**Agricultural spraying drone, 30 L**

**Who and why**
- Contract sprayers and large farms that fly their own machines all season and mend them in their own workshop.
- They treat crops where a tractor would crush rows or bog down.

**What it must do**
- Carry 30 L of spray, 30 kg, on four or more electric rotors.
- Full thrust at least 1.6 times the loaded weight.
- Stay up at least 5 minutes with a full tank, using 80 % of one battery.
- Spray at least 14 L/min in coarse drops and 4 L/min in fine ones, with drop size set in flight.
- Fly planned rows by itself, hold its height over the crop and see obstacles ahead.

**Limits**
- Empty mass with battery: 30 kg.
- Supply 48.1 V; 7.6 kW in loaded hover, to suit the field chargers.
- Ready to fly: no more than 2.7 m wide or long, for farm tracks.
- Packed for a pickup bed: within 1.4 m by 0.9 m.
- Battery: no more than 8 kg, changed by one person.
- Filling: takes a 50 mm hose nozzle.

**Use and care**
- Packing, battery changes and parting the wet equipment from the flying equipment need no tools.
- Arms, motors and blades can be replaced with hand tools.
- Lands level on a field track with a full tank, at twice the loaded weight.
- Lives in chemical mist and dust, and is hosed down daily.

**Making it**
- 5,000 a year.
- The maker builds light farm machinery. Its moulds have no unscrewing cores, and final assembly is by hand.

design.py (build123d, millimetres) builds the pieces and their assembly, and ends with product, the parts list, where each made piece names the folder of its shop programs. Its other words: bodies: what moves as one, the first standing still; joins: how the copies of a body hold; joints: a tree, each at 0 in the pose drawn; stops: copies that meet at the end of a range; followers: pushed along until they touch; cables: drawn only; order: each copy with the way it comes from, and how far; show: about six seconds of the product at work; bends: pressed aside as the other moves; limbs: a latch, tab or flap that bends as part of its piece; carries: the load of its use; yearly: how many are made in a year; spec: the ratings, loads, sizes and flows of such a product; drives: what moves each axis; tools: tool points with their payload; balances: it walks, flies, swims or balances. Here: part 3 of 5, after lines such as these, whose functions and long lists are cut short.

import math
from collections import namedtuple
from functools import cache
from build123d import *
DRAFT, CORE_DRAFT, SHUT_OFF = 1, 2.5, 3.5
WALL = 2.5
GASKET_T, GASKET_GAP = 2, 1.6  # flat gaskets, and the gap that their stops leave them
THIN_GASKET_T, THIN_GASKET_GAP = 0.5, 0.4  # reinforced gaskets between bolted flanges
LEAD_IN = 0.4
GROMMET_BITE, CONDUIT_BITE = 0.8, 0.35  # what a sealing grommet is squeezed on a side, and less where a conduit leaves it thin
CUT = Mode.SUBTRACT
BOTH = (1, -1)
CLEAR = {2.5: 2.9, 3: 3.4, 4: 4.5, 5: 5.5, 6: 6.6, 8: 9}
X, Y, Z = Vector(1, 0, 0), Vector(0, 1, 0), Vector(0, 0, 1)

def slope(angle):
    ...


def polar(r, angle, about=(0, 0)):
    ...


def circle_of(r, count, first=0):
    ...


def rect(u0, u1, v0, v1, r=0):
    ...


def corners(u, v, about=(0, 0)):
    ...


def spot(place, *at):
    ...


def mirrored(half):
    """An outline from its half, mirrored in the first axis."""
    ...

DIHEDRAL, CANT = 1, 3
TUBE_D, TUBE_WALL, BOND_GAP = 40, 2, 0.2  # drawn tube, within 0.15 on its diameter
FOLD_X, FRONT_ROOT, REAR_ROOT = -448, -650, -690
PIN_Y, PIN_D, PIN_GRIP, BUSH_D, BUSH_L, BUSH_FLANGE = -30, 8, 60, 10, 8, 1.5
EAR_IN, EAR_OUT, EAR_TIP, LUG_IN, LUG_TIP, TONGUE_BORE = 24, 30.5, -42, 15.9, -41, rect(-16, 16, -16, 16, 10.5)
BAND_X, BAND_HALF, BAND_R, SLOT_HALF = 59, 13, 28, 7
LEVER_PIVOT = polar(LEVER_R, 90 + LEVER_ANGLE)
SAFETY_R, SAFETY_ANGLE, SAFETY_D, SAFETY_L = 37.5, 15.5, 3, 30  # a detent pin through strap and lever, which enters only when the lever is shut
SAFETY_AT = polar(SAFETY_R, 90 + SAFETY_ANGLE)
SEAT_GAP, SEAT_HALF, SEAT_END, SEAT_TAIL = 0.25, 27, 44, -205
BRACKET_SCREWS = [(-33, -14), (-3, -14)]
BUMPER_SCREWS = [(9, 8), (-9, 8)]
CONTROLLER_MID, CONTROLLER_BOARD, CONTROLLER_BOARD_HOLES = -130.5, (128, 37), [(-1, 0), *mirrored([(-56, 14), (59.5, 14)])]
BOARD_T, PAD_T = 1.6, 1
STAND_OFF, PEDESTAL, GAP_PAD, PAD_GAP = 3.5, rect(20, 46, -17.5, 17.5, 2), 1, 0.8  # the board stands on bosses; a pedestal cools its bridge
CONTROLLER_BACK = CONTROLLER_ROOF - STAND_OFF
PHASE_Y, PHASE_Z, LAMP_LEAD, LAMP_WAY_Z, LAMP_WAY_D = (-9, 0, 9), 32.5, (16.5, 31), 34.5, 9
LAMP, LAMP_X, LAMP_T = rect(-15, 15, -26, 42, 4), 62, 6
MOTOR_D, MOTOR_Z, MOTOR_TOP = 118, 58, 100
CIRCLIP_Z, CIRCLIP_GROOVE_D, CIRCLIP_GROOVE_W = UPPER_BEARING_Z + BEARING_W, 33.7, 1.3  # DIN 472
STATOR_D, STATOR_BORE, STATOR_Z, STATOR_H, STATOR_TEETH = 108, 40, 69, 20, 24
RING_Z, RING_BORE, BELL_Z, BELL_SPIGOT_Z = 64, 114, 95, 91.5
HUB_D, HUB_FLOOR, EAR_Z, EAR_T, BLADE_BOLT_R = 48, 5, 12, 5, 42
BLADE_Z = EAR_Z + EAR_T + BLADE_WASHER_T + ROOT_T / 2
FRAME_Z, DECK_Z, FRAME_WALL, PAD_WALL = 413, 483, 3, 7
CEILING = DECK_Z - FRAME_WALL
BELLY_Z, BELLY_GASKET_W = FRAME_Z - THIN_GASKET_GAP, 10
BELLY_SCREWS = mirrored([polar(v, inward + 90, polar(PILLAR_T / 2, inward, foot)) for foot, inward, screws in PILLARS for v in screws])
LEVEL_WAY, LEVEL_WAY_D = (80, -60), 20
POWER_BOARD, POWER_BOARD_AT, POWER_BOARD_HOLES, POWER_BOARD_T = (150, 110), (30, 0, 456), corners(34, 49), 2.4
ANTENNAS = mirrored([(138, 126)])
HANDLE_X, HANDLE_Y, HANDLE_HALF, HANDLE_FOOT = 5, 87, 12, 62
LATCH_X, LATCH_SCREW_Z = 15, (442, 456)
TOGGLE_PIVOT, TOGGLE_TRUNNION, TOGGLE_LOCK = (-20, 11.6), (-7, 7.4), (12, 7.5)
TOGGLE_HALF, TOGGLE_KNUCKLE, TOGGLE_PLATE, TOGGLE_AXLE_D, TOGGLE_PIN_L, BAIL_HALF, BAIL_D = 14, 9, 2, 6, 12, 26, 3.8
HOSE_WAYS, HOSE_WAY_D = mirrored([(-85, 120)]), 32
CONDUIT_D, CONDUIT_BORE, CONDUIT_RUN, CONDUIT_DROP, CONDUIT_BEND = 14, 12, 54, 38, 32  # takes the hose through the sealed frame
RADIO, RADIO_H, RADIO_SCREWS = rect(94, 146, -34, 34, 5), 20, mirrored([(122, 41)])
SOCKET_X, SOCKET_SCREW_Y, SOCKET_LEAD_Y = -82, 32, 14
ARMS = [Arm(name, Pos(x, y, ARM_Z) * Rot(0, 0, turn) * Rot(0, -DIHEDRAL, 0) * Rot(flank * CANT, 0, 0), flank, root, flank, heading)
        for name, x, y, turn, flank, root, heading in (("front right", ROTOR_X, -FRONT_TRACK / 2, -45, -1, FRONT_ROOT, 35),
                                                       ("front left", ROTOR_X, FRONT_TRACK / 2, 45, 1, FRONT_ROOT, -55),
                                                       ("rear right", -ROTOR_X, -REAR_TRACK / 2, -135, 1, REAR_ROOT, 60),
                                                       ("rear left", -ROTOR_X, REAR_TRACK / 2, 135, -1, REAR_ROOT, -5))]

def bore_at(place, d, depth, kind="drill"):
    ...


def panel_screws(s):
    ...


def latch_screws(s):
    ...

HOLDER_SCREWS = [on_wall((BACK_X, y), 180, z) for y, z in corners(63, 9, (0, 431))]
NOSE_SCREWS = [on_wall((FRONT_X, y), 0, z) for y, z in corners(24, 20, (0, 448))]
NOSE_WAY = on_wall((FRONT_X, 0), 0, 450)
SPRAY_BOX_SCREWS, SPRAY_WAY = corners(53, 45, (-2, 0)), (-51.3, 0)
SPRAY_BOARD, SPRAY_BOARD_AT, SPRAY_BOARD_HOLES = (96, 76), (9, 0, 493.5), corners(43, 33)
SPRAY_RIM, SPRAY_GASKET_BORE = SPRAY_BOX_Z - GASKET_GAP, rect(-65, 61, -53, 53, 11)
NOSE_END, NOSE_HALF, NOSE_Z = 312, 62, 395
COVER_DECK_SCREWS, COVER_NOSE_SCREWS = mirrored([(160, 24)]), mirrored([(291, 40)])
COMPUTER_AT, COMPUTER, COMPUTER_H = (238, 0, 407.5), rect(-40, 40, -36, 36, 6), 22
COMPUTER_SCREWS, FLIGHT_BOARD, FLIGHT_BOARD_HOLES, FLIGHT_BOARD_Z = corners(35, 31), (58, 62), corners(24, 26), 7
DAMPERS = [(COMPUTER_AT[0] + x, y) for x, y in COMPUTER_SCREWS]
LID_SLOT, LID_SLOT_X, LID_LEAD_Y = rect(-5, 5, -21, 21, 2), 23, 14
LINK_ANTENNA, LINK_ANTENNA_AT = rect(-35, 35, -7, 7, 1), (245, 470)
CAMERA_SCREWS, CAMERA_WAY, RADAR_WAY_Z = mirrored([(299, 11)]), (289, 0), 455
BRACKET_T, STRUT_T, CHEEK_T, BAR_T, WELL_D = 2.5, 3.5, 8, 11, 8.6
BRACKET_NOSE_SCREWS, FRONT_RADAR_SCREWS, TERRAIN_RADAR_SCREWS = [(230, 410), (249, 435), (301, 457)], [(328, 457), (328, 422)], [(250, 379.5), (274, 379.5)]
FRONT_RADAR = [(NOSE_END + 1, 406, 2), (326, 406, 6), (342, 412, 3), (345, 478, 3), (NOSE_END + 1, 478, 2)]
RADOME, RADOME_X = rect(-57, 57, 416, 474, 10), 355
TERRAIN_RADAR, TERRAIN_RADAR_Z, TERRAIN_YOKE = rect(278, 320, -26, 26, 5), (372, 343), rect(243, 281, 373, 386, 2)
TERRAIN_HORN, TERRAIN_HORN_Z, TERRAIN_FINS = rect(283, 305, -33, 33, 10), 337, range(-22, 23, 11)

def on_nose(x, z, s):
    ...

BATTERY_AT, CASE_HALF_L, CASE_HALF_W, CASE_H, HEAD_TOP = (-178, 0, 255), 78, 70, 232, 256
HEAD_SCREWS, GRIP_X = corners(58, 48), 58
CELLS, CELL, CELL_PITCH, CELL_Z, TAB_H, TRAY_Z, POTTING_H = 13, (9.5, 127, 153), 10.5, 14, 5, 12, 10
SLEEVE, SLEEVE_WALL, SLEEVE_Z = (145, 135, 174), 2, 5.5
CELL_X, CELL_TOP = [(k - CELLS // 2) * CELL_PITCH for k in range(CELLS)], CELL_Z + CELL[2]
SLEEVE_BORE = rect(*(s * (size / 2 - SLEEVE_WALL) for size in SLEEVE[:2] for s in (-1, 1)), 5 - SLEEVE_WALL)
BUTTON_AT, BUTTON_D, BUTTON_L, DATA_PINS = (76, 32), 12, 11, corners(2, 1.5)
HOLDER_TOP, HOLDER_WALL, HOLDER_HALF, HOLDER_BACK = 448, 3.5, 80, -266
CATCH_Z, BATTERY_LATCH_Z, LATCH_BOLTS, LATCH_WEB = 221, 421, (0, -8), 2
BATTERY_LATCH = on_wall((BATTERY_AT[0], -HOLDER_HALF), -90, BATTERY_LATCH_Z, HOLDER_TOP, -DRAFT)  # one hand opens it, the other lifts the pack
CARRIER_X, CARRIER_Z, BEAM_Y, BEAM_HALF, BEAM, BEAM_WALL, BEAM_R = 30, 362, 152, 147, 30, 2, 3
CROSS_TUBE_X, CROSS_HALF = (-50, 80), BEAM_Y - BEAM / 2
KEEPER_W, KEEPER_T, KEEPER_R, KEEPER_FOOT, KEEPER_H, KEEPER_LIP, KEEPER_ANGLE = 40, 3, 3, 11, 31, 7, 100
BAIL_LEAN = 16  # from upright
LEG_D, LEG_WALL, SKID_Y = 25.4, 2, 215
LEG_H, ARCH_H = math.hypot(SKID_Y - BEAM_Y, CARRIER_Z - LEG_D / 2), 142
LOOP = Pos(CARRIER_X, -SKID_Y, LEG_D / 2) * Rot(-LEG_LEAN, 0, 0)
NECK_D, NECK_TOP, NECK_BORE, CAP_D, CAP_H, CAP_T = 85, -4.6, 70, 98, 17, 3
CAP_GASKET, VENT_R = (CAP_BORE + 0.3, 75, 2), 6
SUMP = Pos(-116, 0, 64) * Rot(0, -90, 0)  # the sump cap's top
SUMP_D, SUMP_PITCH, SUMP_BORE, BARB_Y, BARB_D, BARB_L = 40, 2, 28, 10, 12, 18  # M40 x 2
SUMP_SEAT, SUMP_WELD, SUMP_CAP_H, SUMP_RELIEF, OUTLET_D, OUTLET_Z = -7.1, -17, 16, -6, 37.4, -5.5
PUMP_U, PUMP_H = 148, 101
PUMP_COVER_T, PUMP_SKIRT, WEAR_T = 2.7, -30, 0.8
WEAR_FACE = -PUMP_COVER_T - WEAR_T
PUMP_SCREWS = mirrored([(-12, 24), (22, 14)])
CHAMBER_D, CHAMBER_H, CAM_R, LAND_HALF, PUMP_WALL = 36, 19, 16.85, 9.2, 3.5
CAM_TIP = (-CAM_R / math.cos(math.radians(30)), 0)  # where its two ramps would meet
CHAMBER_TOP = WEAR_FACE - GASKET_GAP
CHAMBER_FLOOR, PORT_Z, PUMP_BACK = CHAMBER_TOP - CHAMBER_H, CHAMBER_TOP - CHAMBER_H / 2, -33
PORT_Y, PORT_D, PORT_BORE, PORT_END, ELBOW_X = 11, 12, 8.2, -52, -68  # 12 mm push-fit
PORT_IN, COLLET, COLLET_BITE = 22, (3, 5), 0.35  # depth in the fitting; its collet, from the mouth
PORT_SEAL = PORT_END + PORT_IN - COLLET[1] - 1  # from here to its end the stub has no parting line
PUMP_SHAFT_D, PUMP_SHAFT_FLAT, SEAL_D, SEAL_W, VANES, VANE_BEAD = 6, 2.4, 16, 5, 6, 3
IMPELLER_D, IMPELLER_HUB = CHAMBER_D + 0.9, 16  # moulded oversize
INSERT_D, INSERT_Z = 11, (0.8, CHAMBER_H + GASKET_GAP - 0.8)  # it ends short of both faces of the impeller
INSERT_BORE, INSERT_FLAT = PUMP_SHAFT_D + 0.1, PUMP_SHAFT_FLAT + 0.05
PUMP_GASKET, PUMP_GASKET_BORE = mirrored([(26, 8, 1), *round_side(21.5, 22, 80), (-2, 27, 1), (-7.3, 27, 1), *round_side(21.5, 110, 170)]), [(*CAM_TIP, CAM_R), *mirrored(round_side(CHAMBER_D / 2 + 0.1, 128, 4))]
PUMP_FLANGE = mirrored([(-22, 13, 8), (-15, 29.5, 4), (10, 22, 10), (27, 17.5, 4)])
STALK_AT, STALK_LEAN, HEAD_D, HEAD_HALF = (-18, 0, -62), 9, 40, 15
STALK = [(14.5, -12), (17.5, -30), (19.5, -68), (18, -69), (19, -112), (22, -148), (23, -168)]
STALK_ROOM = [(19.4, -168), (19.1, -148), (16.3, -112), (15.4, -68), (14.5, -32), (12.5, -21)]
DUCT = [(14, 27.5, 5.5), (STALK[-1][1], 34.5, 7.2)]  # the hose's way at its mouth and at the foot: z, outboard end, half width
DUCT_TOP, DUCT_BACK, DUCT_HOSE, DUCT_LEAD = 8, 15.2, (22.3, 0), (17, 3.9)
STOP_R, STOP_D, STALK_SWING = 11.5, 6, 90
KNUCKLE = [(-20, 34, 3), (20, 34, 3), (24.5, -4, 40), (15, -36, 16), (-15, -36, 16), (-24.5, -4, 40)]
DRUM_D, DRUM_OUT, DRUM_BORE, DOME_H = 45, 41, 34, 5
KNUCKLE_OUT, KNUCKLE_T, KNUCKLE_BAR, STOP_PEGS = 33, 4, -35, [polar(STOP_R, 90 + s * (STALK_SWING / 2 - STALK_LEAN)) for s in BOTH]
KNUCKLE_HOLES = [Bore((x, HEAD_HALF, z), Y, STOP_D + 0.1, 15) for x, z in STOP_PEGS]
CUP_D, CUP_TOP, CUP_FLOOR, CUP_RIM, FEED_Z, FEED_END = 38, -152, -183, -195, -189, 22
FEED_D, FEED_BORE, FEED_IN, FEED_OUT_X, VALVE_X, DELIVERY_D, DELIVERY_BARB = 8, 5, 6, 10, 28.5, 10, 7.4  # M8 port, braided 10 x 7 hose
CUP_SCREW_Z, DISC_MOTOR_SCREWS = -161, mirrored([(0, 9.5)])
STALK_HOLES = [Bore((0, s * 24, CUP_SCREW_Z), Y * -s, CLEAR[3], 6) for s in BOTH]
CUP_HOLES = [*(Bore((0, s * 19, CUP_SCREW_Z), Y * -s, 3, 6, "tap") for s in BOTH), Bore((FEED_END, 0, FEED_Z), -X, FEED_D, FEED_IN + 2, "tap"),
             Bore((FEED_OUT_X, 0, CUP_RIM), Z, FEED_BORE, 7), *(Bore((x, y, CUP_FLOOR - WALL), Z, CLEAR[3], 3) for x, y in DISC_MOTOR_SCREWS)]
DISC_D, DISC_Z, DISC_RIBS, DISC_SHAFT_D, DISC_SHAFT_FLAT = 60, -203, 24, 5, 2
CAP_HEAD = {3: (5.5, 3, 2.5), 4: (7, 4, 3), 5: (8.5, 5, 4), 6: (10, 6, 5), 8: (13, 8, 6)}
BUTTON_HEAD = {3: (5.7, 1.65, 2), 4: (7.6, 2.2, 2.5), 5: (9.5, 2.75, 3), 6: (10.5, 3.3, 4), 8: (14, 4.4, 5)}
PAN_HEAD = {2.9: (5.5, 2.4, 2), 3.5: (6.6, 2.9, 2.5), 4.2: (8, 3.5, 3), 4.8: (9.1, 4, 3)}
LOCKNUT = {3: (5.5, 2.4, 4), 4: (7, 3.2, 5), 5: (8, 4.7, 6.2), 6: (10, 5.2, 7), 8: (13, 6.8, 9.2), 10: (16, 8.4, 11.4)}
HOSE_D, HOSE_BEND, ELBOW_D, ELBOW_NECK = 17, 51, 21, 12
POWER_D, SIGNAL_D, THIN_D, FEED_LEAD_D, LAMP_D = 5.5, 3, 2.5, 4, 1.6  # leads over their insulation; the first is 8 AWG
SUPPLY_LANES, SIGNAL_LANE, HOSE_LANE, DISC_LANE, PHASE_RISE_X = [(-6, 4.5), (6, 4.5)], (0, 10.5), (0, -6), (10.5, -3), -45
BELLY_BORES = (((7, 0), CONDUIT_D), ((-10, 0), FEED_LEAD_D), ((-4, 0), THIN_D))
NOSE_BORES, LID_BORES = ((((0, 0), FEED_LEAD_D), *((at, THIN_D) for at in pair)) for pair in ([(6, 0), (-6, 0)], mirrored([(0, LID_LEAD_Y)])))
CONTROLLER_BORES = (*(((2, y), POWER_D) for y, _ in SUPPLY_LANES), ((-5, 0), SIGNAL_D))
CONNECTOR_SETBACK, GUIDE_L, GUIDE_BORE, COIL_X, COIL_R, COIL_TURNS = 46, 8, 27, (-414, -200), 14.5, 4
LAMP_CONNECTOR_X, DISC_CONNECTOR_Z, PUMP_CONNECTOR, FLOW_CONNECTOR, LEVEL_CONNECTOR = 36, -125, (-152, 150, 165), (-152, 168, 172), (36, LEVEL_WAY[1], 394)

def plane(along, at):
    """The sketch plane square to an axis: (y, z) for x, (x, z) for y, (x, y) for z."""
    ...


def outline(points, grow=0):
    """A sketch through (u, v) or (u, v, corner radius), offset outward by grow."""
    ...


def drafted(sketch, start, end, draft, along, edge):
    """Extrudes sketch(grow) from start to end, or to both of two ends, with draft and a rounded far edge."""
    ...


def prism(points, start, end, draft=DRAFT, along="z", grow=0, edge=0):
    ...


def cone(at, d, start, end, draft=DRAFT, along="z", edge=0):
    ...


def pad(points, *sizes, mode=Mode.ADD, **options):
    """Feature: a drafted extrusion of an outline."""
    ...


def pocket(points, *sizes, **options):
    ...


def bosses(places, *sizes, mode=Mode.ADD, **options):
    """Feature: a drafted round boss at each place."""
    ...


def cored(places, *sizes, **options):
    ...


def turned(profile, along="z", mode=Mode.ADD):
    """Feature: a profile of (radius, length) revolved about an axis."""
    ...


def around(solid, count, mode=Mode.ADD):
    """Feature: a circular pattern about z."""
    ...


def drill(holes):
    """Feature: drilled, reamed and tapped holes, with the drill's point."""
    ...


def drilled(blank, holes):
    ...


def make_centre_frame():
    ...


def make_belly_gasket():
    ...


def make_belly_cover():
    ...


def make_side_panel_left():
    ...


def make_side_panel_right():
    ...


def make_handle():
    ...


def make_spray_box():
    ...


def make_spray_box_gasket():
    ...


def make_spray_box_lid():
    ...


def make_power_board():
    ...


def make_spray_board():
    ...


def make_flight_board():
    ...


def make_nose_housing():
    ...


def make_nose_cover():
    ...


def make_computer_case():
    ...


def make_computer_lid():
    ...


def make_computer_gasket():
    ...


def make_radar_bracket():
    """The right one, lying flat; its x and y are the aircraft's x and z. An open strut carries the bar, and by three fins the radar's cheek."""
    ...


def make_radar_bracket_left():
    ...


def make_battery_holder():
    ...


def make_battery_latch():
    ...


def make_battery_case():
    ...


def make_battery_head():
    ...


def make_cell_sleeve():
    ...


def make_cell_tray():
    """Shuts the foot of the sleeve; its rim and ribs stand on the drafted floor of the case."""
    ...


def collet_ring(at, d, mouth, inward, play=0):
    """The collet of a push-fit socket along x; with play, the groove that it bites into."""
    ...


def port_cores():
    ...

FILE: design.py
def make_pump_housing():
    ports = [(s * PORT_Y, PORT_Z) for s in BOTH]
    with BuildPart() as chamber:
        bosses([(0, 0)], CHAMBER_D + 0.2, CHAMBER_TOP, CHAMBER_FLOOR, 0.6)
        pad([(*CAM_TIP, CAM_R), *mirrored([polar(90, 60, CAM_TIP)])], CHAMBER_TOP, CHAMBER_FLOOR, 0.6, mode=Mode.INTERSECT)  # the cam between the ports
    with BuildPart() as housing:
        bosses([(0, 0)], CHAMBER_D + 2 * PUMP_WALL - 1, PORT_Z, (CHAMBER_FLOOR - 3, CHAMBER_TOP))
        bosses([(0, 0)], SEAL_D + 6, CHAMBER_FLOOR - 1, PUMP_BACK)
        fillet(housing.edges(Select.NEW), WALL / 2)
        bosses(PUMP_SCREWS, 9, PORT_Z, (PUMP_BACK, WEAR_FACE))  # they locate the gasket and limit its squeeze
        for x, y in PUMP_SCREWS:
            add(prism(rect(19.5, 24, -1.6, 1.6), PORT_Z, (CHAMBER_FLOOR - 3, CHAMBER_TOP)).rotate(Axis.Z, math.degrees(math.atan2(y, x))))
        bosses(ports, PORT_D, -8, PORT_SEAL, 0, "x")
        bosses(ports, PORT_D, PORT_SEAL, PORT_END, 0.6, "x")
        add(chamber.part, mode=CUT)
        add([*port_cores(), *(collet_ring(at, PORT_D, PORT_END + PORT_IN, -1, 0.15) for at in ports)], mode=CUT)
        cored(PUMP_SCREWS, CLEAR[4], PORT_Z, (PUMP_BACK, WEAR_FACE), -0.6)
        pocket(rect(-1.5, 1.5, -13, 13), PUMP_BACK, PUMP_BACK + 1, 5)  # weep slot behind the seal
        cored([(0, 0)], SEAL_D, PUMP_BACK, PUMP_BACK + SEAL_W, 0)
        cored([(0, 0)], PUMP_SHAFT_D + 1, PUMP_BACK, CHAMBER_FLOOR, 0)
    return housing.part


def make_pump_gasket():
    with BuildPart() as gasket:
        pad(PUMP_GASKET, 0, GASKET_T, 0)
        pocket(PUMP_GASKET_BORE, 0, GASKET_T, 0)
    return gasket.part


def make_wear_plate():
    with BuildPart() as plate:
        pad(PUMP_FLANGE, 0, WEAR_T, 0)
        cored(PUMP_SCREWS, CLEAR[4], 0, WEAR_T, 0)
    return plate.part


def d_shaft(d, flat, start, end):
    return cone((0, 0), d, start, end, 0) & prism(rect(-d, flat, -d, d), start, end, 0)


def make_impeller():
    # Drawn as moulded. The bore lays each vane over by 2.8 mm, and its third of 1.5 bar would bend it 2.4: the tips stay sealed. The cam pushes each tip in by 1.7 mm
    height, bead = CHAMBER_H + GASKET_GAP, (IMPELLER_D - VANE_BEAD) / 2
    with BuildPart() as impeller:
        bosses([(0, 0)], IMPELLER_HUB, 0, height, 0)
        around(prism(mirrored([(6, 2), (bead, 1.25)]), 0, height, 0) + cone((bead, 0), VANE_BEAD, 0, height, 0), VANES)
        cored([(0, 0)], INSERT_D, 0, height, 0)
    return impeller.part


def make_impeller_insert():
    """Bonded into the impeller; it slides on the shaft and is driven by the flat."""
    with BuildPart() as insert:
        bosses([(0, 0)], INSERT_D, *INSERT_Z, 0)
        add(d_shaft(INSERT_BORE, INSERT_FLAT, *INSERT_Z), mode=CUT)
    return insert.part


# ---------------------------------------------------------------- atomizers
def arc_slot(first, last):
    """A pocket for the stop peg between two angles round the pivot, as a function of its offset."""
    def sketch(grow):
        with BuildSketch() as slot:
            SlotArc(Edge.make_circle(STOP_R, start_angle=first, end_angle=last), STOP_D + 0.5 + 2 * grow)
        return slot.sketch.face()
    return sketch


def hose_duct(wall=0):
    """The way of hose and lead down the stalk's outboard side; with wall, the rib that encloses it."""
    return Solid.make_loft([(plane("z", z) * outline(mirrored([(8, half + wall), (end + wall, half + wall, half + wall - 0.3)]))).outer_wire() for z, end, half in DUCT], ruled=True)


def duct_core():
    return hose_duct() - prism(rect(0, DUCT_BACK, -20, 20), DUCT[0][0] + 1, STALK_ROOM[-1][1] - 1, 0.6)


def stalk_moulding():
    web, root = 1.1, 0.8
    with BuildPart() as stalk:
        turned([(0, -11.5), *STALK, (0, STALK[-1][1])])
        bosses([(0, 0)], HEAD_D, 0, (-HEAD_HALF, HEAD_HALF), along="y")
        pad([(-20, -140), (-25, -146), (-32, -147, 1), (-32, -152, 1), (-25, -153), (-21, -160)], 0, (-2, 2), along="y")  # finger tab
        add(hose_duct(WALL) & prism(rect(0, 50, -200, DUCT_TOP), 0, (-HEAD_HALF, HEAD_HALF), 3, "y"))
        for s in BOTH:
            cored([(0, 0)], HEAD_D + 5, s * (HEAD_HALF + 5), s * HEAD_HALF, 10, "y")
            add(drafted(arc_slot(45, 45 + STALK_SWING), s * HEAD_HALF, s * web, DRAFT, "y", root), mode=CUT)
            cored([polar(STOP_R, a) for a in range(180, 316, 45)], 7.4, s * HEAD_HALF, s * web, along="y", edge=root)
            cored([(8.7, -15.8), (-8.7, -15.8), (10, 0.3)], 5, s * HEAD_HALF, s * web, along="y", edge=root)
            cored(mirrored([(-15, 6.2)]), 4, s * HEAD_HALF, s * web, along="y", edge=root)
            cored(mirrored([(15.2, 4.5)]), 4, s * HEAD_HALF, s * 8.5, along="y")
        cored([(0, 0)], 6.2, 0, (-HEAD_HALF, HEAD_HALF), -0.6, "y")
        turned([(0, STALK_ROOM[0][1]), *STALK_ROOM, (0, STALK_ROOM[-1][1] + 2)], mode=CUT)
        add(duct_core(), mode=CUT)
    return stalk.part


def make_stalk():
    return drilled(stalk_moulding(), STALK_HOLES)


def stalk_bracket_casting():
    """Stands on the +y side of the stalk; the second peg hole serves the other arm."""
    screws, floor = [(x - STALK_AT[0], z - STALK_AT[2]) for x, z in BRACKET_SCREWS], KNUCKLE_OUT - 3
    with BuildPart() as bracket:
        pad(KNUCKLE, SEAT_HALF, KNUCKLE_OUT, 2, "y", edge=2.5)
        pad(KNUCKLE, SEAT_HALF, 20, 2, "y")
        pad(rect(-17, 17, 28, 52, 2), SEAT_HALF, KNUCKLE_OUT - 1.5, 3, "y")
        bosses(screws, 14, SEAT_HALF, KNUCKLE_OUT + 3, 3, "y")
        cored(screws, 9, SEAT_HALF + KNUCKLE_T, KNUCKLE_OUT + 3, -4, "y")
        bosses([(0, 0)], DRUM_D, SEAT_HALF + 1, DRUM_OUT, 3, "y", edge=3)
        cored([(0, 0)], DRUM_BORE, KNUCKLE_OUT, DRUM_OUT, -3, "y")
        pocket(KNUCKLE, 20, floor, 3, "y", grow=-2.5)
        bosses([(0, 0)], HEAD_D - 3.5, floor + 1, HEAD_HALF, 2, "y")
        pad(rect(-22, 22, -9, 7), floor + 1, 21, 2, "y")
        add(drafted(arc_slot(175, 365), HEAD_HALF, floor, 2, "y", 0), mode=CUT)
        cored([*STOP_PEGS, (0, 13)], STOP_D - 0.8, HEAD_HALF, floor, 2, "y")
        cored([(0, 0)], 7.4, HEAD_HALF, KNUCKLE_OUT, 2, "y")
        cored(screws, CLEAR[4], SEAT_HALF, SEAT_HALF + KNUCKLE_T, -2, "y")
    return bracket.part


def make_stalk_bracket():
    return drilled(stalk_bracket_casting(), KNUCKLE_HOLES)


def make_knuckle_cap():
    """A dome with a grip bar, pressed into the drum over the bolt's head."""
    r, rim = DRUM_BORE / 2 + 0.03, DRUM_OUT - KNUCKLE_OUT - 2
    top, edge = rim + DOME_H, r + rim * slope(3)
    with BuildPart() as cap:
        turned([(r - 2, 0), (r - LEAD_IN, 0), (r + LEAD_IN * slope(3), LEAD_IN), (edge, rim), (edge - 1, rim + 1.5), (9, top, 20), (0, top), (0, top - 2), (8.5, top - 2, 17), (r - 2.2, rim, 1)])
        add(prism(rect(-12, 12, -1.6, 1.6, 1.2), top - 1.8, top + 1.5, 3).rotate(Axis.Z, KNUCKLE_BAR))
    return cap.part


def feed_core():
    return cone((0, FEED_Z), FEED_BORE + 1, FEED_END, FEED_OUT_X + 2, 2, "x")


def atomizer_cup_casting():
    """The disc motor's heat sink: its 20 W pass through the floor to the liquid in the feed passage and to the downwash."""
    with BuildPart() as cup:
        bosses([(0, 0)], CUP_D + 1, FEED_Z, (CUP_RIM, CUP_TOP))
        cored([(0, 0)], CUP_D - 4, CUP_TOP, CUP_FLOOR, 1.8, edge=1)
        for s in BOTH:
            pad(rect(-4, 4, s * 14.1, s * 18.4), CUP_FLOOR - 0.5, CUP_SCREW_Z + 4, 1.8)
        cored([(0, 0)], CUP_D - 4, CUP_RIM, CUP_FLOOR - WALL, 3)
        pad(rect(5, 17.5, -5.8, 5.8, 1), FEED_Z, CUP_FLOOR - 1, -4)
        add(cone((0, FEED_Z), 11.4, 5, FEED_END, 0, "x") & prism(rect(5.2, 30, -9, 9), FEED_Z, (CUP_RIM, CUP_FLOOR), 4))
        cored([(0, 0)], 7.6, CUP_FLOOR - WALL, CUP_FLOOR, 5)
        add(feed_core(), mode=CUT)
    return cup.part


def make_atomizer_cup():
    return drilled(atomizer_cup_casting(), CUP_HOLES)


def make_atomizer_disc():
    r = DISC_D / 2
    with BuildPart() as disc:
        turned([(0, 0), (r, 0), (r - 0.1, 1.8), (5, 1.8, 1), (4.8, 6), (0, 6)])
        around(prism(mirrored([(14, 0.7), (r - 0.6, 1.8)]), 1, 5, 2), DISC_RIBS)
        around(prism(rect(r - 6, r + 1, -0.55, 0.55), 5.1, 3, 2), DISC_RIBS, CUT)  # grooves that split the flow
        add(d_shaft(DISC_SHAFT_D + 0.05, DISC_SHAFT_FLAT + 0.03, 0, 6), mode=CUT)
    return disc.part


# ---------------------------------------------------------------- bought parts
def hexagon(across):
    return circle_of(across / math.sqrt(3), 6)


@cache
def ring(outer, inner, height):
    with BuildPart() as part:
        turned(rect(inner / 2, outer / 2, 0, height))
    return part.part


def screw(d, length, head, key):
    top = head[-1][1]
    with BuildPart() as part:
        turned([(0, -length), (0.39 * d, -length), (d / 2, 0.12 * d - length), (d / 2, 0), *head, (0, top)])
        pocket(hexagon(key), top, top * 0.45, 0)
    return part.part


@cache
def cap_screw(d, length):  # ISO 4762
    across, high, key = CAP_HEAD[d]
    return screw(d, length, [(across / 2, 0), (across / 2, 0.9 * high), (0.45 * across, high)], key)


@cache
def button_screw(d, length):  # ISO 7380
    across, high, key = BUTTON_HEAD[d]
    return screw(d, length, [(across / 2, 0), (across / 2, 0.2 * high), (0.4 * across, 0.6 * high), (0.23 * across, high)], key)


@cache
def tapping_screw(d, length):
    across, high, key = PAN_HEAD[d]
    return screw(d, length, [(across / 2, 0), (across / 2, 0.58 * high), (0.33 * across, high)], key)


def set_screw(d, length):  # ISO 4026
    with BuildPart() as part:
        turned([(0, -length), (d / 3, -length), (d / 2, d / 6 - length), (d / 2, 0), (0, 0)])
        pocket(hexagon(d / 2), 0, -d / 2, 0)
    return part.part


@cache
def locknut(d):  # ISO 7040
    across, body, high = LOCKNUT[d]
    with BuildPart() as nut:
        pad(hexagon(across), 0, body, 0)
        bosses([(0, 0)], 0.94 * across, body, high, 15)
        cored([(0, 0)], d, 0, high, 0)
    return nut.part


@cache
def dowel(d, length):  # ISO 2338
    with BuildPart() as pin:
        Cylinder(d / 2, length, align=(Align.CENTER, Align.CENTER, Align.MIN))
        chamfer(pin.edges().filter_by(GeomType.CIRCLE), 0.5)
    return pin.part


def plain_nut(d, across, high):  # ISO 4032, ISO 4035
    with BuildPart() as nut:
        pad(hexagon(across), 0, high, 0)
        cored([(0, 0)], d, 0, high, 0)
    return nut.part


def make_fold_pin():  # shoulder screw with an M6 end
    r, grip = PIN_D / 2 - 0.015, PIN_GRIP
    with BuildPart() as pin:
        turned([(0, -grip - 10), (3, -grip - 10), (3, -grip), (r, -grip), (r, 0), (6.5, 0), (6.5, 3), (0, 3)])
        pocket(hexagon(4), 3, 0.5, 0)
    return pin.part


def make_fold_bush():
    bore, seat = PIN_D / 2 + 0.02, BUSH_D / 2 + 0.015
    with BuildPart() as bush:
        turned([(bore, -BUSH_L), (seat, -BUSH_L), (seat, 0), (7.5, 0), (7.5, BUSH_FLANGE - 0.8), (6.7, BUSH_FLANGE), (bore + 0.3, BUSH_FLANGE), (bore, BUSH_FLANGE - 0.3)])
    return bush.part


def make_circlip():  # DIN 472 32 x 1.2
    with BuildPart() as clip:
        add(ring(CIRCLIP_GROOVE_D, 28, 1.2))
        pocket(rect(0, 20, -3, 3), 0, 1.2, 0)
    return clip.part


@cache
def grommet(hole, panel):
    r = hole / 2
    with BuildPart() as part:
        turned([(r - 1.5, 1.5), (r + 2, 1.5), (r + 2, 0), (r, 0), (r, -panel), (r + 2, -panel), (r + 2, -panel - 1.5), (r - 1.5, -panel - 1.5)])
    return part.part


@cache
def sealing_grommet(hole, panel, bores, bite=GROMMET_BITE):
    """Drawn as moulded. Split, so that it is laid round leads that have their plugs; it grips each in a bore of its own."""
    flange, groove = hole / 2 + 1.5, hole / 2 + bite
    with BuildPart() as part:
        turned([(0, 1.5), (flange, 1.5), (flange, 0), (groove, 0), (groove, -panel), (flange, -panel), (flange, -panel - 1.5), (0, -panel - 1.5)])
        for at, d in bores:
            cored([at], 0.95 * d, 2, -panel - 2, 0)
    return part.part


def make_computer_grommet():
    with BuildPart() as part:
        pad(LID_SLOT, 0, WALL, 0, grow=GROMMET_BITE)
        for start, end in ((WALL, WALL + 1.5), (0, -1.5)):
            pad(LID_SLOT, start, end, 0, grow=1.5)
        for at, d in LID_BORES:
            cored([at], 0.95 * d, -2, WALL + 2, 0)
    return part.part


def make_supply_grommet():
    """Seals the controller's lid; its skirt lines the hole in the tube."""
    with BuildPart() as part:
        turned([(0, 1.5), (12, 1.5), (12, 0), (11.5, 0), (11.5, -1.8), (10.8, -2.3), (10.8, -7.5), (9.8, -7.5), (9.8, -2), (0, -2)])
        for at, d in CONTROLLER_BORES:
            cored([at], 0.95 * d, 2, -2, 0)
    return part.part


def make_lead_guide():
    seat, bore = TUBE_D / 2 - TUBE_WALL + 0.15, GUIDE_BORE / 2
    with BuildPart() as part:
        turned([(bore, 0, 3), (seat - 0.6, 0), (seat, 1), (seat, GUIDE_L - 1), (seat - 0.6, GUIDE_L), (bore, GUIDE_L, 3)], "x")
    return part.part


def make_hose_conduit():
    with BuildPart() as conduit:
        with BuildLine(Plane.XZ) as path:
            FilletPolyline((8, 0), (-CONDUIT_RUN, 0), (-CONDUIT_RUN, -CONDUIT_DROP), radius=CONDUIT_BEND)
        with BuildSketch(Plane.YZ.offset(8)):
            Circle(CONDUIT_D / 2)
            Circle(CONDUIT_BORE / 2, mode=CUT)
        sweep(path=path.line)
    return conduit.part


def make_safety_pin(length=SAFETY_L):  # its sprung ball is left off
    r = SAFETY_D / 2
    with BuildPart() as pin:
        turned([(0, -length), (r - 0.5, -length), (r, 1 - length), (r, 0), (2.5, 0), (2.5, 5), (4, 6.5), (4, 9, 1), (0, 9)])
    return pin.part


def make_radio():
    with BuildPart() as radio:
        pad(RADIO, 0, RADIO_H, 2, edge=2)
        pad(rect(RADIO_SCREWS[0][0] - 8, RADIO_SCREWS[0][0] + 8, -47, 47, 4), 0, 3, 0)
        cored(RADIO_SCREWS, CLEAR[4], 0, 3, 0)
    return radio.part


def make_link_antenna():
    with BuildPart() as antenna:
        pad(LINK_ANTENNA, 0, -3, 0)
    return antenna.part


def make_power_button():
    with BuildPart() as button:
        turned([(0, -BUTTON_L), (BUTTON_D / 2, -BUTTON_L), (BUTTON_D / 2, 0), (8, 0), (7, 1.5), (4.6, 1.5), (4.6, 0.8), (4, 0.8), (4, 1.5), (0, 1.5)])
    return button.part


def make_phase_grommet():
    leads = [(y, PHASE_Z) for y in PHASE_Y]
    with BuildPart() as part:
        pad(rect(-14, 19.5, PHASE_Z - 5.5, PHASE_Z + 5.5, 2), -62.2, -60.8, 0, "x")
        for places, outer, inner in ((leads, 7.9, POWER_D), ([LAMP_LEAD], 4.3, LAMP_D)):
            bosses(places, outer, -62.2, -65.5, 0, "x")
            cored(places, inner, -60.8, -66, 0, "x")
    return part.part


def make_stator():
    with BuildPart() as stator:
        turned(rect(STATOR_BORE / 2, 39, 0, STATOR_H))
        around(prism(mirrored([(23, 8), (31, 13), (34, 4)]), 0, STATOR_H, 0), 6, CUT)
        around(prism(rect(38, 51.5, -4.6, 4.6), -3, STATOR_H + 3, 0), STATOR_TEETH)  # coils
        around(prism(rect(51, STATOR_D / 2 - 0.3, -5.8, 5.8), 0, STATOR_H, 0), STATOR_TEETH)
    return stator.part


def make_magnet_ring():
    low = STATOR_Z - RING_Z
    with BuildPart() as rotor:
        turned(rect(RING_BORE / 2, MOTOR_D / 2, 0, BELL_Z - RING_Z))
        around(prism(rect(STATOR_D / 2 + 0.5, RING_BORE / 2 + 0.5, -5, 5), low, low + STATOR_H, 0), STATOR_TEETH + 4)
    return rotor.part


def make_thermal_pad():
    with BuildPart() as sheet:
        pad(PEDESTAL, 0, GAP_PAD, 0, grow=0.5)
    return sheet.part


def make_lamp():
    with BuildPart() as lamp:
        pad(LAMP, LAMP_X, LAMP_X + LAMP_T, 3, "x", edge=1.5)
        add([prism(rect(s * 12.5, s * 16, z, z + 5), LAMP_X + 1, LAMP_X + LAMP_T, 0, "x") for s in BOTH for z in range(-17, 30, 9)], mode=CUT)
        cored(BUMPER_SCREWS, CLEAR[3], LAMP_X, LAMP_X + LAMP_T, 0, "x")
        cored(BUMPER_SCREWS, 6.2, LAMP_X + LAMP_T - 2, LAMP_X + LAMP_T, 0, "x")
    return lamp.part


def make_antenna():
    with BuildPart() as antenna:
        turned([(0, -10), (4, -10), (4, 0), (13.5, 0), (13.5, 8), (11.5, 11), (11, 49, 2), (0, 49)])
    return antenna.part


def make_toggle_latch():
    """The base: z = 0 lies on the side panel, y runs up from the lower screw."""
    y, z = TOGGLE_PIVOT
    with BuildPart() as base:
        pad(rect(-TOGGLE_HALF, TOGGLE_HALF, y - 6, 22), 0, TOGGLE_PLATE, 0)
        pad(rect(y - 4, y + 4, 1, z), -TOGGLE_KNUCKLE, TOGGLE_KNUCKLE, 0, "x")
        bosses([TOGGLE_PIVOT], 16, -TOGGLE_KNUCKLE, TOGGLE_KNUCKLE, 0, "x")
        bosses([TOGGLE_PIVOT], TOGGLE_AXLE_D, -TOGGLE_HALF - 1, TOGGLE_HALF + 1, 0, "x")
        for s in BOTH:
            bosses([TOGGLE_PIVOT], 11, s * (TOGGLE_HALF + 0.2), s * (TOGGLE_HALF + 3), 25, "x")
            pad(rect(TOGGLE_LOCK[0] - 5, TOGGLE_LOCK[0] + 5, 1, TOGGLE_LOCK[1] + 3.5), s * 6, s * TOGGLE_KNUCKLE, 0, "x")
        cored([TOGGLE_LOCK], SAFETY_D + 0.1, -TOGGLE_HALF, TOGGLE_HALF, 0, "x")
        cored([(0, at - LATCH_SCREW_Z[0]) for at in LATCH_SCREW_Z], CLEAR[4], 0, TOGGLE_PLATE, 0)
    return base.part


def make_toggle_lever():
    """A channel that lies on the base when shut, and stands on its heel when open."""
    y, z = TOGGLE_PIVOT
    heel, inside = y - z + TOGGLE_PLATE, TOGGLE_KNUCKLE + 0.1
    with BuildPart() as lever:
        pad([(heel, z - 7, 6.9), (-12, z - 7), (-9, TOGGLE_PLATE), (20, TOGGLE_PLATE), (26, 10), (42, 13), (42, 16), (24, 14), (-8, 15), (y, z + 6), (heel, z + 4)], -TOGGLE_HALF, TOGGLE_HALF, 0, "x")
        pocket([(heel - 1, 0), (30, 0), (24, 11.5), (-9, 11.5), (-9, 20), (heel - 1, 20)], -inside, inside, 0, "x")
        cored([TOGGLE_PIVOT, TOGGLE_TRUNNION], TOGGLE_AXLE_D + 0.1, -TOGGLE_HALF, TOGGLE_HALF, 0, "x")
        cored([TOGGLE_LOCK], SAFETY_D + 0.1, -TOGGLE_HALF, TOGGLE_HALF, 0, "x")
        cored([(0, at - LATCH_SCREW_Z[0]) for at in LATCH_SCREW_Z], 8, 10, 20, 0)
    return lever.part


def make_toggle_bail():
    """Trunnion and wire, which reaches the keeper's bend."""
    seat = polar(KEEPER_R - BAIL_D / 2 - 0.1, 90 - BAIL_LEAN, (-CROSS_HALF - KEEPER_R, CARRIER_Z + KEEPER_H))
    hook = spot(TOGGLES[0].inverse(), LATCH_X, *seat)
    y, z = TOGGLE_TRUNNION
    with BuildPart() as bail:
        with BuildLine() as wire:
            FilletPolyline((-BAIL_HALF, y, z), (-BAIL_HALF, hook.Y, hook.Z), (BAIL_HALF, hook.Y, hook.Z), (BAIL_HALF, y, z), radius=5)
        with BuildSketch(Plane((-BAIL_HALF, y, z), z_dir=(0, hook.Y - y, hook.Z - z))):
            Circle(BAIL_D / 2)
        sweep(path=wire.line)
        bosses([TOGGLE_TRUNNION], TOGGLE_AXLE_D, -BAIL_HALF, BAIL_HALF, 0, "x")
        for s in BOTH:
            bosses([TOGGLE_TRUNNION], 8, s * (TOGGLE_HALF + 0.2), s * (BAIL_HALF + 5), 0, "x")
    return bail.part


def radar_holes(screws):
    """Feature: tapped holes in both ends of a radar."""
    pad(rect(200, 400, -NOSE_HALF, NOSE_HALF), DECK_Z, 300, mode=Mode.INTERSECT)
    drill([bore_at(on_nose(x, z, s), 4, 8, "tap") for x, z in screws for s in BOTH])


def make_front_radar():
    with BuildPart() as radar:
        pad(FRONT_RADAR, -NOSE_HALF, NOSE_HALF, 0, "y")
        pad(RADOME, 340, RADOME_X, 8, "x", edge=6)
        radar_holes(FRONT_RADAR_SCREWS)
    return radar.part


def make_terrain_radar():
    top, bottom = TERRAIN_RADAR_Z
    with BuildPart() as radar:
        pad(TERRAIN_YOKE, -NOSE_HALF, NOSE_HALF, 0, "y")
        add([prism(rect(250, 274, s * 28, s * 47, 3), top, NOSE_Z, 0) for s in BOTH], mode=CUT)
        pad(TERRAIN_RADAR, top, bottom, 2, edge=2)
        pad(TERRAIN_HORN, top - 1, TERRAIN_HORN_Z, 2, edge=3)
        add([prism([(254, top + 2), (262, bottom + 2), (280, bottom + 2), (280, top + 2)], y - 1.5, y + 1.5, 0, "y") for y in TERRAIN_FINS])
        radar_holes(TERRAIN_RADAR_SCREWS)
    return radar.part


def make_camera():
    with BuildPart() as camera:
        pad(rect(294, 320, -16, 16, 3), NOSE_Z, NOSE_Z - 22, 0)
        bosses([(0, NOSE_Z - 11)], 16, 319, 327, 5, "x", edge=2)
        cored(CAMERA_SCREWS, 3, NOSE_Z, NOSE_Z - 8, 0)
    return camera.part


def make_damper():
    with BuildPart() as damper:
        turned([(1.5, 0), (5, 0), (5, 2), (4, 5), (5, 8), (5, 10), (1.5, 10), (1.5, 15), (0, 15), (0, 4.5), (1.5, 4.5)])
    return damper.part


def make_battery_socket():
    with BuildPart() as socket:
        pad(rect(-6, 6, -38, 38, 3), 0, 3, 0)
        pad(rect(-5.5, 5.5, -26, 26, 2), 3, 14, 0)
        for s in BOTH:
            pocket(rect(-1, 1, s * 6, s * 22), 14, 4, 0)
        bosses(mirrored([(0, SOCKET_LEAD_Y)]), 11.6, 0, -FRAME_WALL - 2, 0)
        cored(mirrored([(0, SOCKET_LEAD_Y)]), 8.4, 0, -FRAME_WALL - 2, 0)
        cored(mirrored([(0, SOCKET_SCREW_Y)]), CLEAR[4], 0, 3, 0)
        cored(DATA_PINS, 1.2, 14, 7, 0)
        bosses([(0, 0)], 11.6, 0, -FRAME_WALL - 2, 0)
    return socket.part


def make_battery_plug():
    with BuildPart() as plug:
        pad(rect(-5.5, 5.5, -26, 26, 2), 14.5, BATTERY_AT[2] + HEAD_TOP - WALL - DECK_Z, 0)
        for s in BOTH:
            pad(rect(-0.9, 0.9, s * 6.5, s * 21.5), 14.5, 5, 0)
        bosses(DATA_PINS, 1, 14.5, 10, 0)  # CAN and the presence loop: they meet last and part first
    return plug.part


def make_cell():
    thick, wide, high = CELL
    with BuildPart() as cell:
        pad(rect(-thick / 2, thick / 2, -wide / 2, wide / 2, 2), 0, high, 0)
        for s in BOTH:
            pad(rect(-0.5, 0.5, s * 15, s * 45), high, high + TAB_H, 0)
    return cell.part


def make_cell_wrap():  # sheets round, between and under the cells, drawn as one
    with BuildPart() as wrap:
        pad(SLEEVE_BORE, TRAY_Z, CELL_TOP, 0)
        for x in CELL_X:
            pocket(rect(x - CELL[0] / 2, x + CELL[0] / 2, -CELL[1] / 2, CELL[1] / 2), CELL_Z, CELL_TOP, 0)
    return wrap.part


def make_potting():
    cell, manager = make_cell(), make_battery_manager()
    with BuildPart() as resin:
        pad(SLEEVE_BORE, CELL_TOP, CELL_TOP + POTTING_H, 0)
        add([Pos(0, 0, CELL_TOP + TAB_H) * manager, *(Pos(x, 0, CELL_Z) * cell for x in CELL_X)], mode=CUT)
    return resin.part


def make_battery_manager():
    with BuildPart() as module:
        pad(rect(-68, 68, -50, 50, 3), 0, 3, 0)
        pad(rect(-45, 30, -35, 35, 3), 3, 14, 0)
    return module.part


def make_level_sensor():
    with BuildPart() as sensor:
        turned([(0, -295), (6, -295), (6, -11), (9.3, -5.2), (9.3, -4.6), (8.8, -4.6), (8.8, 1.5), (15, 1.5), (15, 9, 2), (0, 9)])
    return sensor.part


def make_filler_strainer():
    with BuildPart() as basket:
        turned([(0, -50), (29, -50), (34.5, 0), (37, 0), (37, 1.2), (33.4, 1.2), (28, -49), (0, -49)])
        around(prism(rect(25, 40, -2, 2), -44, -8, 0), 12, CUT)
    return basket.part


def make_sump_strainer():
    with BuildPart() as washer:
        bosses([(0, 0)], OUTLET_D, 0, 2, 0)
        add([prism(rect(x - 1.2, x + 1.2, -13.5 + abs(x) / 2, 13.5 - abs(x) / 2), 0, 2, 0) for x in range(-9, 10, 3)], mode=CUT)
    return washer.part


def make_vent_valve():
    with BuildPart() as valve:
        turned([(3, -5), (VENT_R, -5), (VENT_R + 0.6, -CAP_T), (VENT_R, -CAP_T), (VENT_R, 0), (VENT_R + 4, 0), (VENT_R + 3, 2), (3, 2)])
    return valve.part


def make_pump_motor():
    with BuildPart() as motor:
        pad(PUMP_FLANGE, PUMP_BACK, PUMP_BACK - 8, 0)
        bosses([(0, 0)], 42, PUMP_BACK - 8, PUMP_BACK - 52, 0, edge=3)
        cored([(0, 0)], PUMP_SHAFT_D + 0.06, PUMP_BACK, PUMP_BACK - 48, 0)
        cored([(0, 0)], 21, PUMP_BACK - 10, PUMP_BACK - 42, 0)
        cored(PUMP_SCREWS, 4, PUMP_BACK, PUMP_BACK - 8, 0)
    return motor.part


def make_pump_rotor():
    with BuildPart() as rotor:
        bosses([(0, 0)], PUMP_SHAFT_D, PUMP_BACK - 47, CHAMBER_FLOOR, 0)
        bosses([(0, 0)], 20, PUMP_BACK - 10.05, PUMP_BACK - 41.95, 0)
        add(d_shaft(PUMP_SHAFT_D, PUMP_SHAFT_FLAT, CHAMBER_FLOOR, CHAMBER_TOP - 1))
    return rotor.part


def make_disc_motor():
    with BuildPart() as motor:
        bosses([(0, 0)], 28, CUP_FLOOR, CUP_FLOOR + 40, 0, edge=2)
        cored([(0, 0)], DISC_SHAFT_D + 0.06, CUP_FLOOR, CUP_FLOOR + 37, 0)
        cored([(0, 0)], 14, CUP_FLOOR + 8, CUP_FLOOR + 32, 0)
        cored(DISC_MOTOR_SCREWS, 3, CUP_FLOOR, CUP_FLOOR + 7, 0)
        for s in BOTH:
            cored([(0, CUP_SCREW_Z)], 3, s * 14, s * 9, 0, "y")
    return motor.part


def make_disc_rotor():
    with BuildPart() as rotor:
        bosses([(0, 0)], DISC_SHAFT_D, DISC_Z + 6, CUP_FLOOR + 36, 0)
        bosses([(0, 0)], 13, CUP_FLOOR + 8.05, CUP_FLOOR + 31.95, 0)
        add(d_shaft(DISC_SHAFT_D, DISC_SHAFT_FLAT, DISC_Z + 0.3, DISC_Z + 6))
        cored([(0, 0)], 3, DISC_Z, DISC_Z + 10, 0)
    return rotor.part


def elbow(socket_d, body_d, reach, barb_d, neck):
    """A push-fit socket that opens toward +x, reach from the corner, and a barb along z."""
    with BuildPart() as part:
        bosses([(0, 0)], body_d, reach, -body_d / 2, 0, "x", edge=2)
        bosses([(0, 0)], body_d - 2, 0, neck, 0)
        bosses([(0, 0)], barb_d, neck, neck + BARB_L, 0)
        cored([(0, 0)], socket_d, reach, reach - PORT_IN - 0.4, 0, "x")
        add(collet_ring((0, 0), socket_d, reach, -1))
        cored([(0, 0)], socket_d - 3, reach, -barb_d / 2 + 1, 0, "x")
        cored([(0, 0)], min(barb_d - 2, socket_d - 3.4), 0, neck + BARB_L, 0)
    return part.part


def make_inlet_elbow():
    return elbow(PORT_D, ELBOW_D, PORT_END - ELBOW_X + PORT_IN, BARB_D, ELBOW_NECK)


def make_flow_sensor():
    return elbow(PORT_D, ELBOW_D, PORT_END - ELBOW_X + PORT_IN, DELIVERY_BARB, 24)


def make_drip_valve():
    """A swivel elbow: its threaded stud points along +x, its barb along z."""
    reach = VALVE_X - FEED_END
    with BuildPart() as valve:
        bosses([(0, 0)], 13, reach, -6.5, 0, "x", edge=2)
        bosses([(0, 0)], FEED_D, reach, reach + FEED_IN, 0, "x")
        bosses([(0, 0)], 11, 0, 16, 0)
        bosses([(0, 0)], DELIVERY_BARB, 16, 16 + BARB_L, 0)
        cored([(0, 0)], FEED_BORE, reach + FEED_IN, -3, 0, "x")
        cored([(0, 0)], DELIVERY_BARB - 2, -1, 16 + BARB_L, 0)
    return valve.part


def hose_ends(pump, s):
    """The inlet elbow's corner, and the root of the sump cap's barb on that side."""
    return spot(pump, ELBOW_X, s * PORT_Y, PORT_Z), spot(SUMP, 0, s * BARB_Y, 1)


def make_suction_hose():
    corner, root = hose_ends(PUMPS[0], -1)
    run, rise = root.X - corner.X, math.hypot(root.Y - corner.Y, root.Z - corner.Z)
    with BuildPart() as hose:
        with BuildLine(Plane.XZ) as path:
            FilletPolyline((0, ELBOW_NECK), (0, rise), (run, rise), radius=HOSE_BEND)
        with BuildSketch(Plane.XY.offset(ELBOW_NECK)):
            Circle(HOSE_D / 2)
            Circle(BARB_D / 2 - 0.3, mode=CUT)
        sweep(path=path.line)
    return hose.part


# ---------------------------------------------------------------- places
def facing(at, direction):
    """A place whose z points along direction."""
    return Plane(tuple(at), z_dir=direction).location


FLIP, ABOUT = Rot(180, 0, 0), Rot(0, 0, 180)
SIDES = (-1, 1)  # right, left
TIPS = [arm.place for arm in ARMS]
ROLLED = [arm.place * Rot(90 + 90 * arm.flank, 0, 0) for arm in ARMS]  # -y is the flank
ROOTS = [place * Pos(arm.root, 0, 0) for arm, place in zip(ARMS, ROLLED)]

FOLDS = [place * Pos(FOLD_X, 0, 0) for place in ROLLED]
BANDS = [arm.place * Pos(FOLD_X + BAND_X, 0, 0) * Rot(0, 0, 90 + 90 * arm.flank) for arm in ARMS]
LEVER_AXLES = [band * facing((0, *LEVER_PIVOT), X * -arm.flank) for arm, band in zip(ARMS, BANDS)]
FOLD_PINS = [arm.place * Pos(FOLD_X, -arm.flank * PIN_Y, 0) for arm in ARMS]
EAR_FACE = EAR_OUT + (PIN_Y + 4) * slope(DRAFT)
ROTORS = [arm.place * Rot(0, 0, arm.heading) for arm in ARMS]
BLADES = [[rotor * Rot(0, 0, turn) * Pos(BLADE_BOLT_R, 0, MOTOR_TOP + BLADE_Z) for turn in (0, 180)] for rotor in ROTORS]
ALL_BLADES = [blade for pair in BLADES for blade in pair]
CONTROLLER_BOARDS = [tip * Pos(CONTROLLER_MID, 0, CONTROLLER_BACK) * FLIP for tip in TIPS]
KNUCKLES = [arm.place * Pos(*STALK_AT) * Rot(0, 0, 90 - 90 * arm.flank) for arm in ARMS[2:]]
STALKS = [arm.place * Pos(*STALK_AT) * Rot(0, -STALK_LEAN, 0) for arm in ARMS[2:]]
HALF_TURN = Pos(CARRIER_X, 0, 0) * ABOUT * Pos(-CARRIER_X, 0, 0)
LOOPS = [LOOP, HALF_TURN * LOOP]
SADDLES = [loop * Pos(0, 0, ARCH_H) for loop in LOOPS]
PUMPS = [LOOPS[0] * Pos(-PUMP_U, LEG_D / 2, PUMP_H) * Rot(90, 0, 0), LOOPS[1] * Pos(PUMP_U, LEG_D / 2, PUMP_H) * Rot(90, 0, 180)]
HOSES = [Plane(corner, x_dir=X, z_dir=(0, root.Y - corner.Y, root.Z - corner.Z)).location for corner, root in map(hose_ends, PUMPS, SIDES)]
KEEPERS = [Pos(LATCH_X, s * CROSS_HALF, CARRIER_Z) * Rot(0, 0, 90 + 90 * s) for s in SIDES]
TOGGLES = [latch_screws(s)[0] * Pos(0, 0, WALL) for s in SIDES]
TOGGLE_PINS = [toggle * facing((s * TOGGLE_HALF, *TOGGLE_LOCK), X * s) for toggle, s in zip(TOGGLES, SIDES)]
RADAR_MOUNTS = [Pos(0, s * NOSE_HALF, DECK_Z) * Rot(90 - s * DRAFT, 0, 0) * Pos(0, -DECK_Z, 0) for s in SIDES]
PACK, COMPUTER_PLACE = Pos(*BATTERY_AT), Pos(*COMPUTER_AT)
POWER_PLACE, SPRAY_PLACE, FLIGHT_PLACE = Pos(*POWER_BOARD_AT) * FLIP, Pos(*SPRAY_BOARD_AT), COMPUTER_PLACE * Pos(0, 0, FLIGHT_BOARD_Z)
LID_PLACE = COMPUTER_PLACE * Pos(0, 0, COMPUTER_H + THIN_GASKET_GAP)
SAFETY_PINS = [band * facing((0, *SAFETY_AT), X * -arm.flank) for arm, band in zip(ARMS, BANDS)]
ARM_WAYS = [arm.place * Pos(arm.root, 0, 0) * Plane.YZ.location for arm in ARMS]
CONDUITS = [arm.place * Pos(arm.root, *HOSE_LANE) * Rot(-arm.flank * CANT, 0, 0) for arm in ARMS[2:]]
BELLY_WAYS = [Pos(x, y, BELLY_Z) * Rot(0, 0, math.copysign(135, y)) for x, y in reversed(HOSE_WAYS)]
LINK_ANTENNAS = [on_nose(*LINK_ANTENNA_AT, s) * Pos(0, 0, -WALL) for s in SIDES]
PUMP_CONNECTORS, FLOW_CONNECTORS = ([Pos(x, s * y, z) for s in SIDES] for x, y, z in (PUMP_CONNECTOR, FLOW_CONNECTOR))
TANK_PADS = [*(Pos(x, s * BEAM_Y, CARRIER_Z - BEAM / 2) * FLIP for s in SIDES for x in (0, 105)),
             *(Pos(x + s * BEAM / 2, 0, CARRIER_Z - 4.5) * Rot(0, 0, s * 90) * Rot(90, 0, 0) for x, s in zip(CROSS_TUBE_X, BOTH))]


def copies(part, places, *within):
    """A copy at each place, and at each of the places within it."""
    return [place * inner * part for place in places for inner in within or [Pos()]]


if __name__ == "__main__":
    assembly = Compound(children=[
        make_centre_frame(),  # Centre frame-1
        make_belly_cover(),  # Belly cover-1
        Pos(0, 0, BELLY_Z) * make_belly_gasket(),  # Belly gasket-1
        *copies(cap_screw(5, 12), [Pos(x, y, BELLY_Z - WALL) * FLIP for x, y in BELLY_SCREWS]),  # Belly screw
        *copies(sealing_grommet(HOSE_WAY_D, WALL, BELLY_BORES, CONDUIT_BITE), BELLY_WAYS),  # Belly grommet
        *copies(make_hose_conduit(), CONDUITS),  # Hose conduit
        Pos(*LEVEL_WAY, BELLY_Z) * sealing_grommet(LEVEL_WAY_D, WALL, (((0, 0), THIN_D),)),  # Level grommet-1
        make_side_panel_right(),  # Side panel right-1
        make_side_panel_left(),  # Side panel left-1
        *copies(button_screw(4, 8), panel_screws(-1) + panel_screws(1), Pos(0, 0, WALL)),  # Panel screw
        *copies(make_toggle_latch(), TOGGLES),  # Toggle latch
        *copies(make_toggle_lever(), TOGGLES),  # Toggle lever
        *copies(make_toggle_bail(), TOGGLES),  # Toggle bail
        *copies(make_safety_pin(TOGGLE_PIN_L), TOGGLE_PINS),  # Toggle pin
        *copies(button_screw(4, 12), latch_screws(-1) + latch_screws(1), Pos(0, 0, WALL + TOGGLE_PLATE)),  # Toggle screw
        *copies(make_handle(), [Pos(HANDLE_X, s * HANDLE_Y, DECK_Z) for s in SIDES]),  # Handle
        *copies(tapping_screw(4.2, 19), [Pos(x, y, CEILING) * FLIP for x, y in corners(HANDLE_FOOT, HANDLE_Y, (HANDLE_X, 0))]),  # Handle screw
        *copies(make_antenna(), [Pos(x, y, DECK_Z) for x, y in ANTENNAS]),  # Antenna
        *copies(plain_nut(8, 13, 4), [Pos(x, y, CEILING) * FLIP for x, y in ANTENNAS]),  # Antenna nut
        POWER_PLACE * make_power_board(),  # Power board-1
        *copies(button_screw(3, 8), [POWER_PLACE * Pos(x, y, POWER_BOARD_T) for x, y in POWER_BOARD_HOLES]),  # Power board screw
        make_spray_box(),  # Spray box-1
        Pos(0, 0, SPRAY_RIM) * make_spray_box_gasket(),  # Spray box gasket-1
        make_spray_box_lid(),  # Spray box lid-1
        *copies(cap_screw(4, 35), [Pos(x, y, CEILING) * FLIP for x, y in SPRAY_BOX_SCREWS]),  # Spray box screw
        SPRAY_PLACE * make_spray_board(),  # Spray board-1
        *copies(tapping_screw(2.9, 9.5), [SPRAY_PLACE * Pos(x, y, BOARD_T) for x, y in SPRAY_BOARD_HOLES]),  # Spray board screw
        make_nose_housing(),  # Nose housing-1
        *copies(button_screw(5, 10), NOSE_SCREWS, Pos(0, 0, WALL)),  # Nose screw
        Pos(*SPRAY_WAY, DECK_Z + WALL) * grommet(22, WALL + FRAME_WALL),  # Way grommet-1
        NOSE_WAY * Pos(0, 0, WALL) * sealing_grommet(22, WALL + FRAME_WALL, NOSE_BORES),  # Nose grommet-1
        Pos(0, 0, DECK_Z) * make_radio(),  # Radio-1
        *copies(button_screw(4, 10), [Pos(x, y, DECK_Z + 3) for x, y in RADIO_SCREWS]),  # Radio screw
        *copies(make_link_antenna(), LINK_ANTENNAS),  # Link antenna
        make_nose_cover(),  # Nose cover-1
        *copies(button_screw(4, 10), [Pos(x, y, DECK_Z + WALL) for x, y in COVER_DECK_SCREWS]),  # Cover screw
        *copies(tapping_screw(4.2, 13), [Pos(x, y, DECK_Z + WALL) for x, y in COVER_NOSE_SCREWS]),  # Cover front screw
        *copies(make_damper(), [Pos(x, y, NOSE_Z + WALL) for x, y in DAMPERS]),  # Damper
        *copies(button_screw(3, 6), [Pos(x, y, NOSE_Z) * FLIP for x, y in DAMPERS]),  # Damper screw
        COMPUTER_PLACE * make_computer_case(),  # Computer case-1
        FLIGHT_PLACE * make_flight_board(),  # Flight board-1
        *copies(button_screw(3, 6), [FLIGHT_PLACE * Pos(x, y, BOARD_T) for x, y in FLIGHT_BOARD_HOLES]),  # Flight board screw
        COMPUTER_PLACE * Pos(0, 0, COMPUTER_H) * make_computer_gasket(),  # Computer gasket-1
        LID_PLACE * make_computer_lid(),  # Computer lid-1
        *copies(make_computer_grommet(), [LID_PLACE * Pos(s * LID_SLOT_X, 0, 0) for s in SIDES]),  # Computer grommet
        *copies(button_screw(3, 8), [LID_PLACE * Pos(x, y, WALL) for x, y in COMPUTER_SCREWS]),  # Computer screw
        RADAR_MOUNTS[0] * make_radar_bracket(),  # Radar bracket-1
        RADAR_MOUNTS[1] * make_radar_bracket_left(),  # Radar bracket left-1
        *copies(button_screw(4, 12), [on_nose(x, z, s) for s in SIDES for x, z in BRACKET_NOSE_SCREWS], Pos(0, 0, BRACKET_T)),  # Radar bracket screw
        *copies(locknut(4), [on_nose(x, z, s) for s in SIDES for x, z in BRACKET_NOSE_SCREWS], Pos(0, 0, -WALL) * FLIP),  # Radar bracket nut
        make_front_radar(),  # Front radar-1
        make_terrain_radar(),  # Terrain radar-1
        *copies(button_screw(4, 8), [on_nose(x, z, s) for s in SIDES for x, z in FRONT_RADAR_SCREWS + TERRAIN_RADAR_SCREWS], Pos(0, 0, BRACKET_T)),  # Radar screw
        make_camera(),  # Camera-1
        *copies(button_screw(3, 8), [Pos(x, y, NOSE_Z + WALL) for x, y in CAMERA_SCREWS]),  # Camera screw
        make_battery_holder(),  # Battery holder-1
        *copies(button_screw(5, 12), HOLDER_SCREWS, Pos(0, 0, HOLDER_WALL)),  # Holder screw
        BATTERY_LATCH * Pos(0, 0, -HOLDER_WALL) * make_battery_latch(),  # Battery latch-1
        *copies(button_screw(3, 8), [BATTERY_LATCH], *(Pos(0, y, 0) for y in LATCH_BOLTS)),  # Battery latch screw
        *copies(plain_nut(3, 5.5, 2.4), [BATTERY_LATCH], *(Pos(0, y, -HOLDER_WALL - LATCH_WEB) * FLIP for y in LATCH_BOLTS)),  # Battery latch nut
        Pos(SOCKET_X, 0, DECK_Z) * make_battery_socket(),  # Battery socket-1
        *copies(button_screw(4, 10), [Pos(SOCKET_X, s * SOCKET_SCREW_Y, DECK_Z + 3) for s in SIDES]),  # Battery socket screw
        *copies(make_battery_case(), [PACK, PACK * ABOUT]),  # Battery case
        PACK * Pos(0, 0, SLEEVE_Z) * make_cell_sleeve(),  # Cell sleeve-1
        PACK * make_cell_tray(),  # Cell tray-1
        PACK * make_cell_wrap(),  # Cell wrap-1
        *copies(make_cell(), [PACK * Pos(x, 0, CELL_Z) for x in CELL_X]),  # Cell
        PACK * Pos(0, 0, CELL_TOP + TAB_H) * make_battery_manager(),  # Battery manager-1
        PACK * make_potting(),  # Potting-1
        PACK * make_battery_head(),  # Battery head-1
        PACK * Pos(*BUTTON_AT, HEAD_TOP) * make_power_button(),  # Power button-1
        PACK * Pos(*BUTTON_AT, HEAD_TOP - WALL) * FLIP * plain_nut(BUTTON_D, 15, 3),  # Button nut-1
        *copies(tapping_screw(2.9, 13), [PACK * Pos(x, y, CASE_H + 2) for x, y in HEAD_SCREWS]),  # Battery head screw
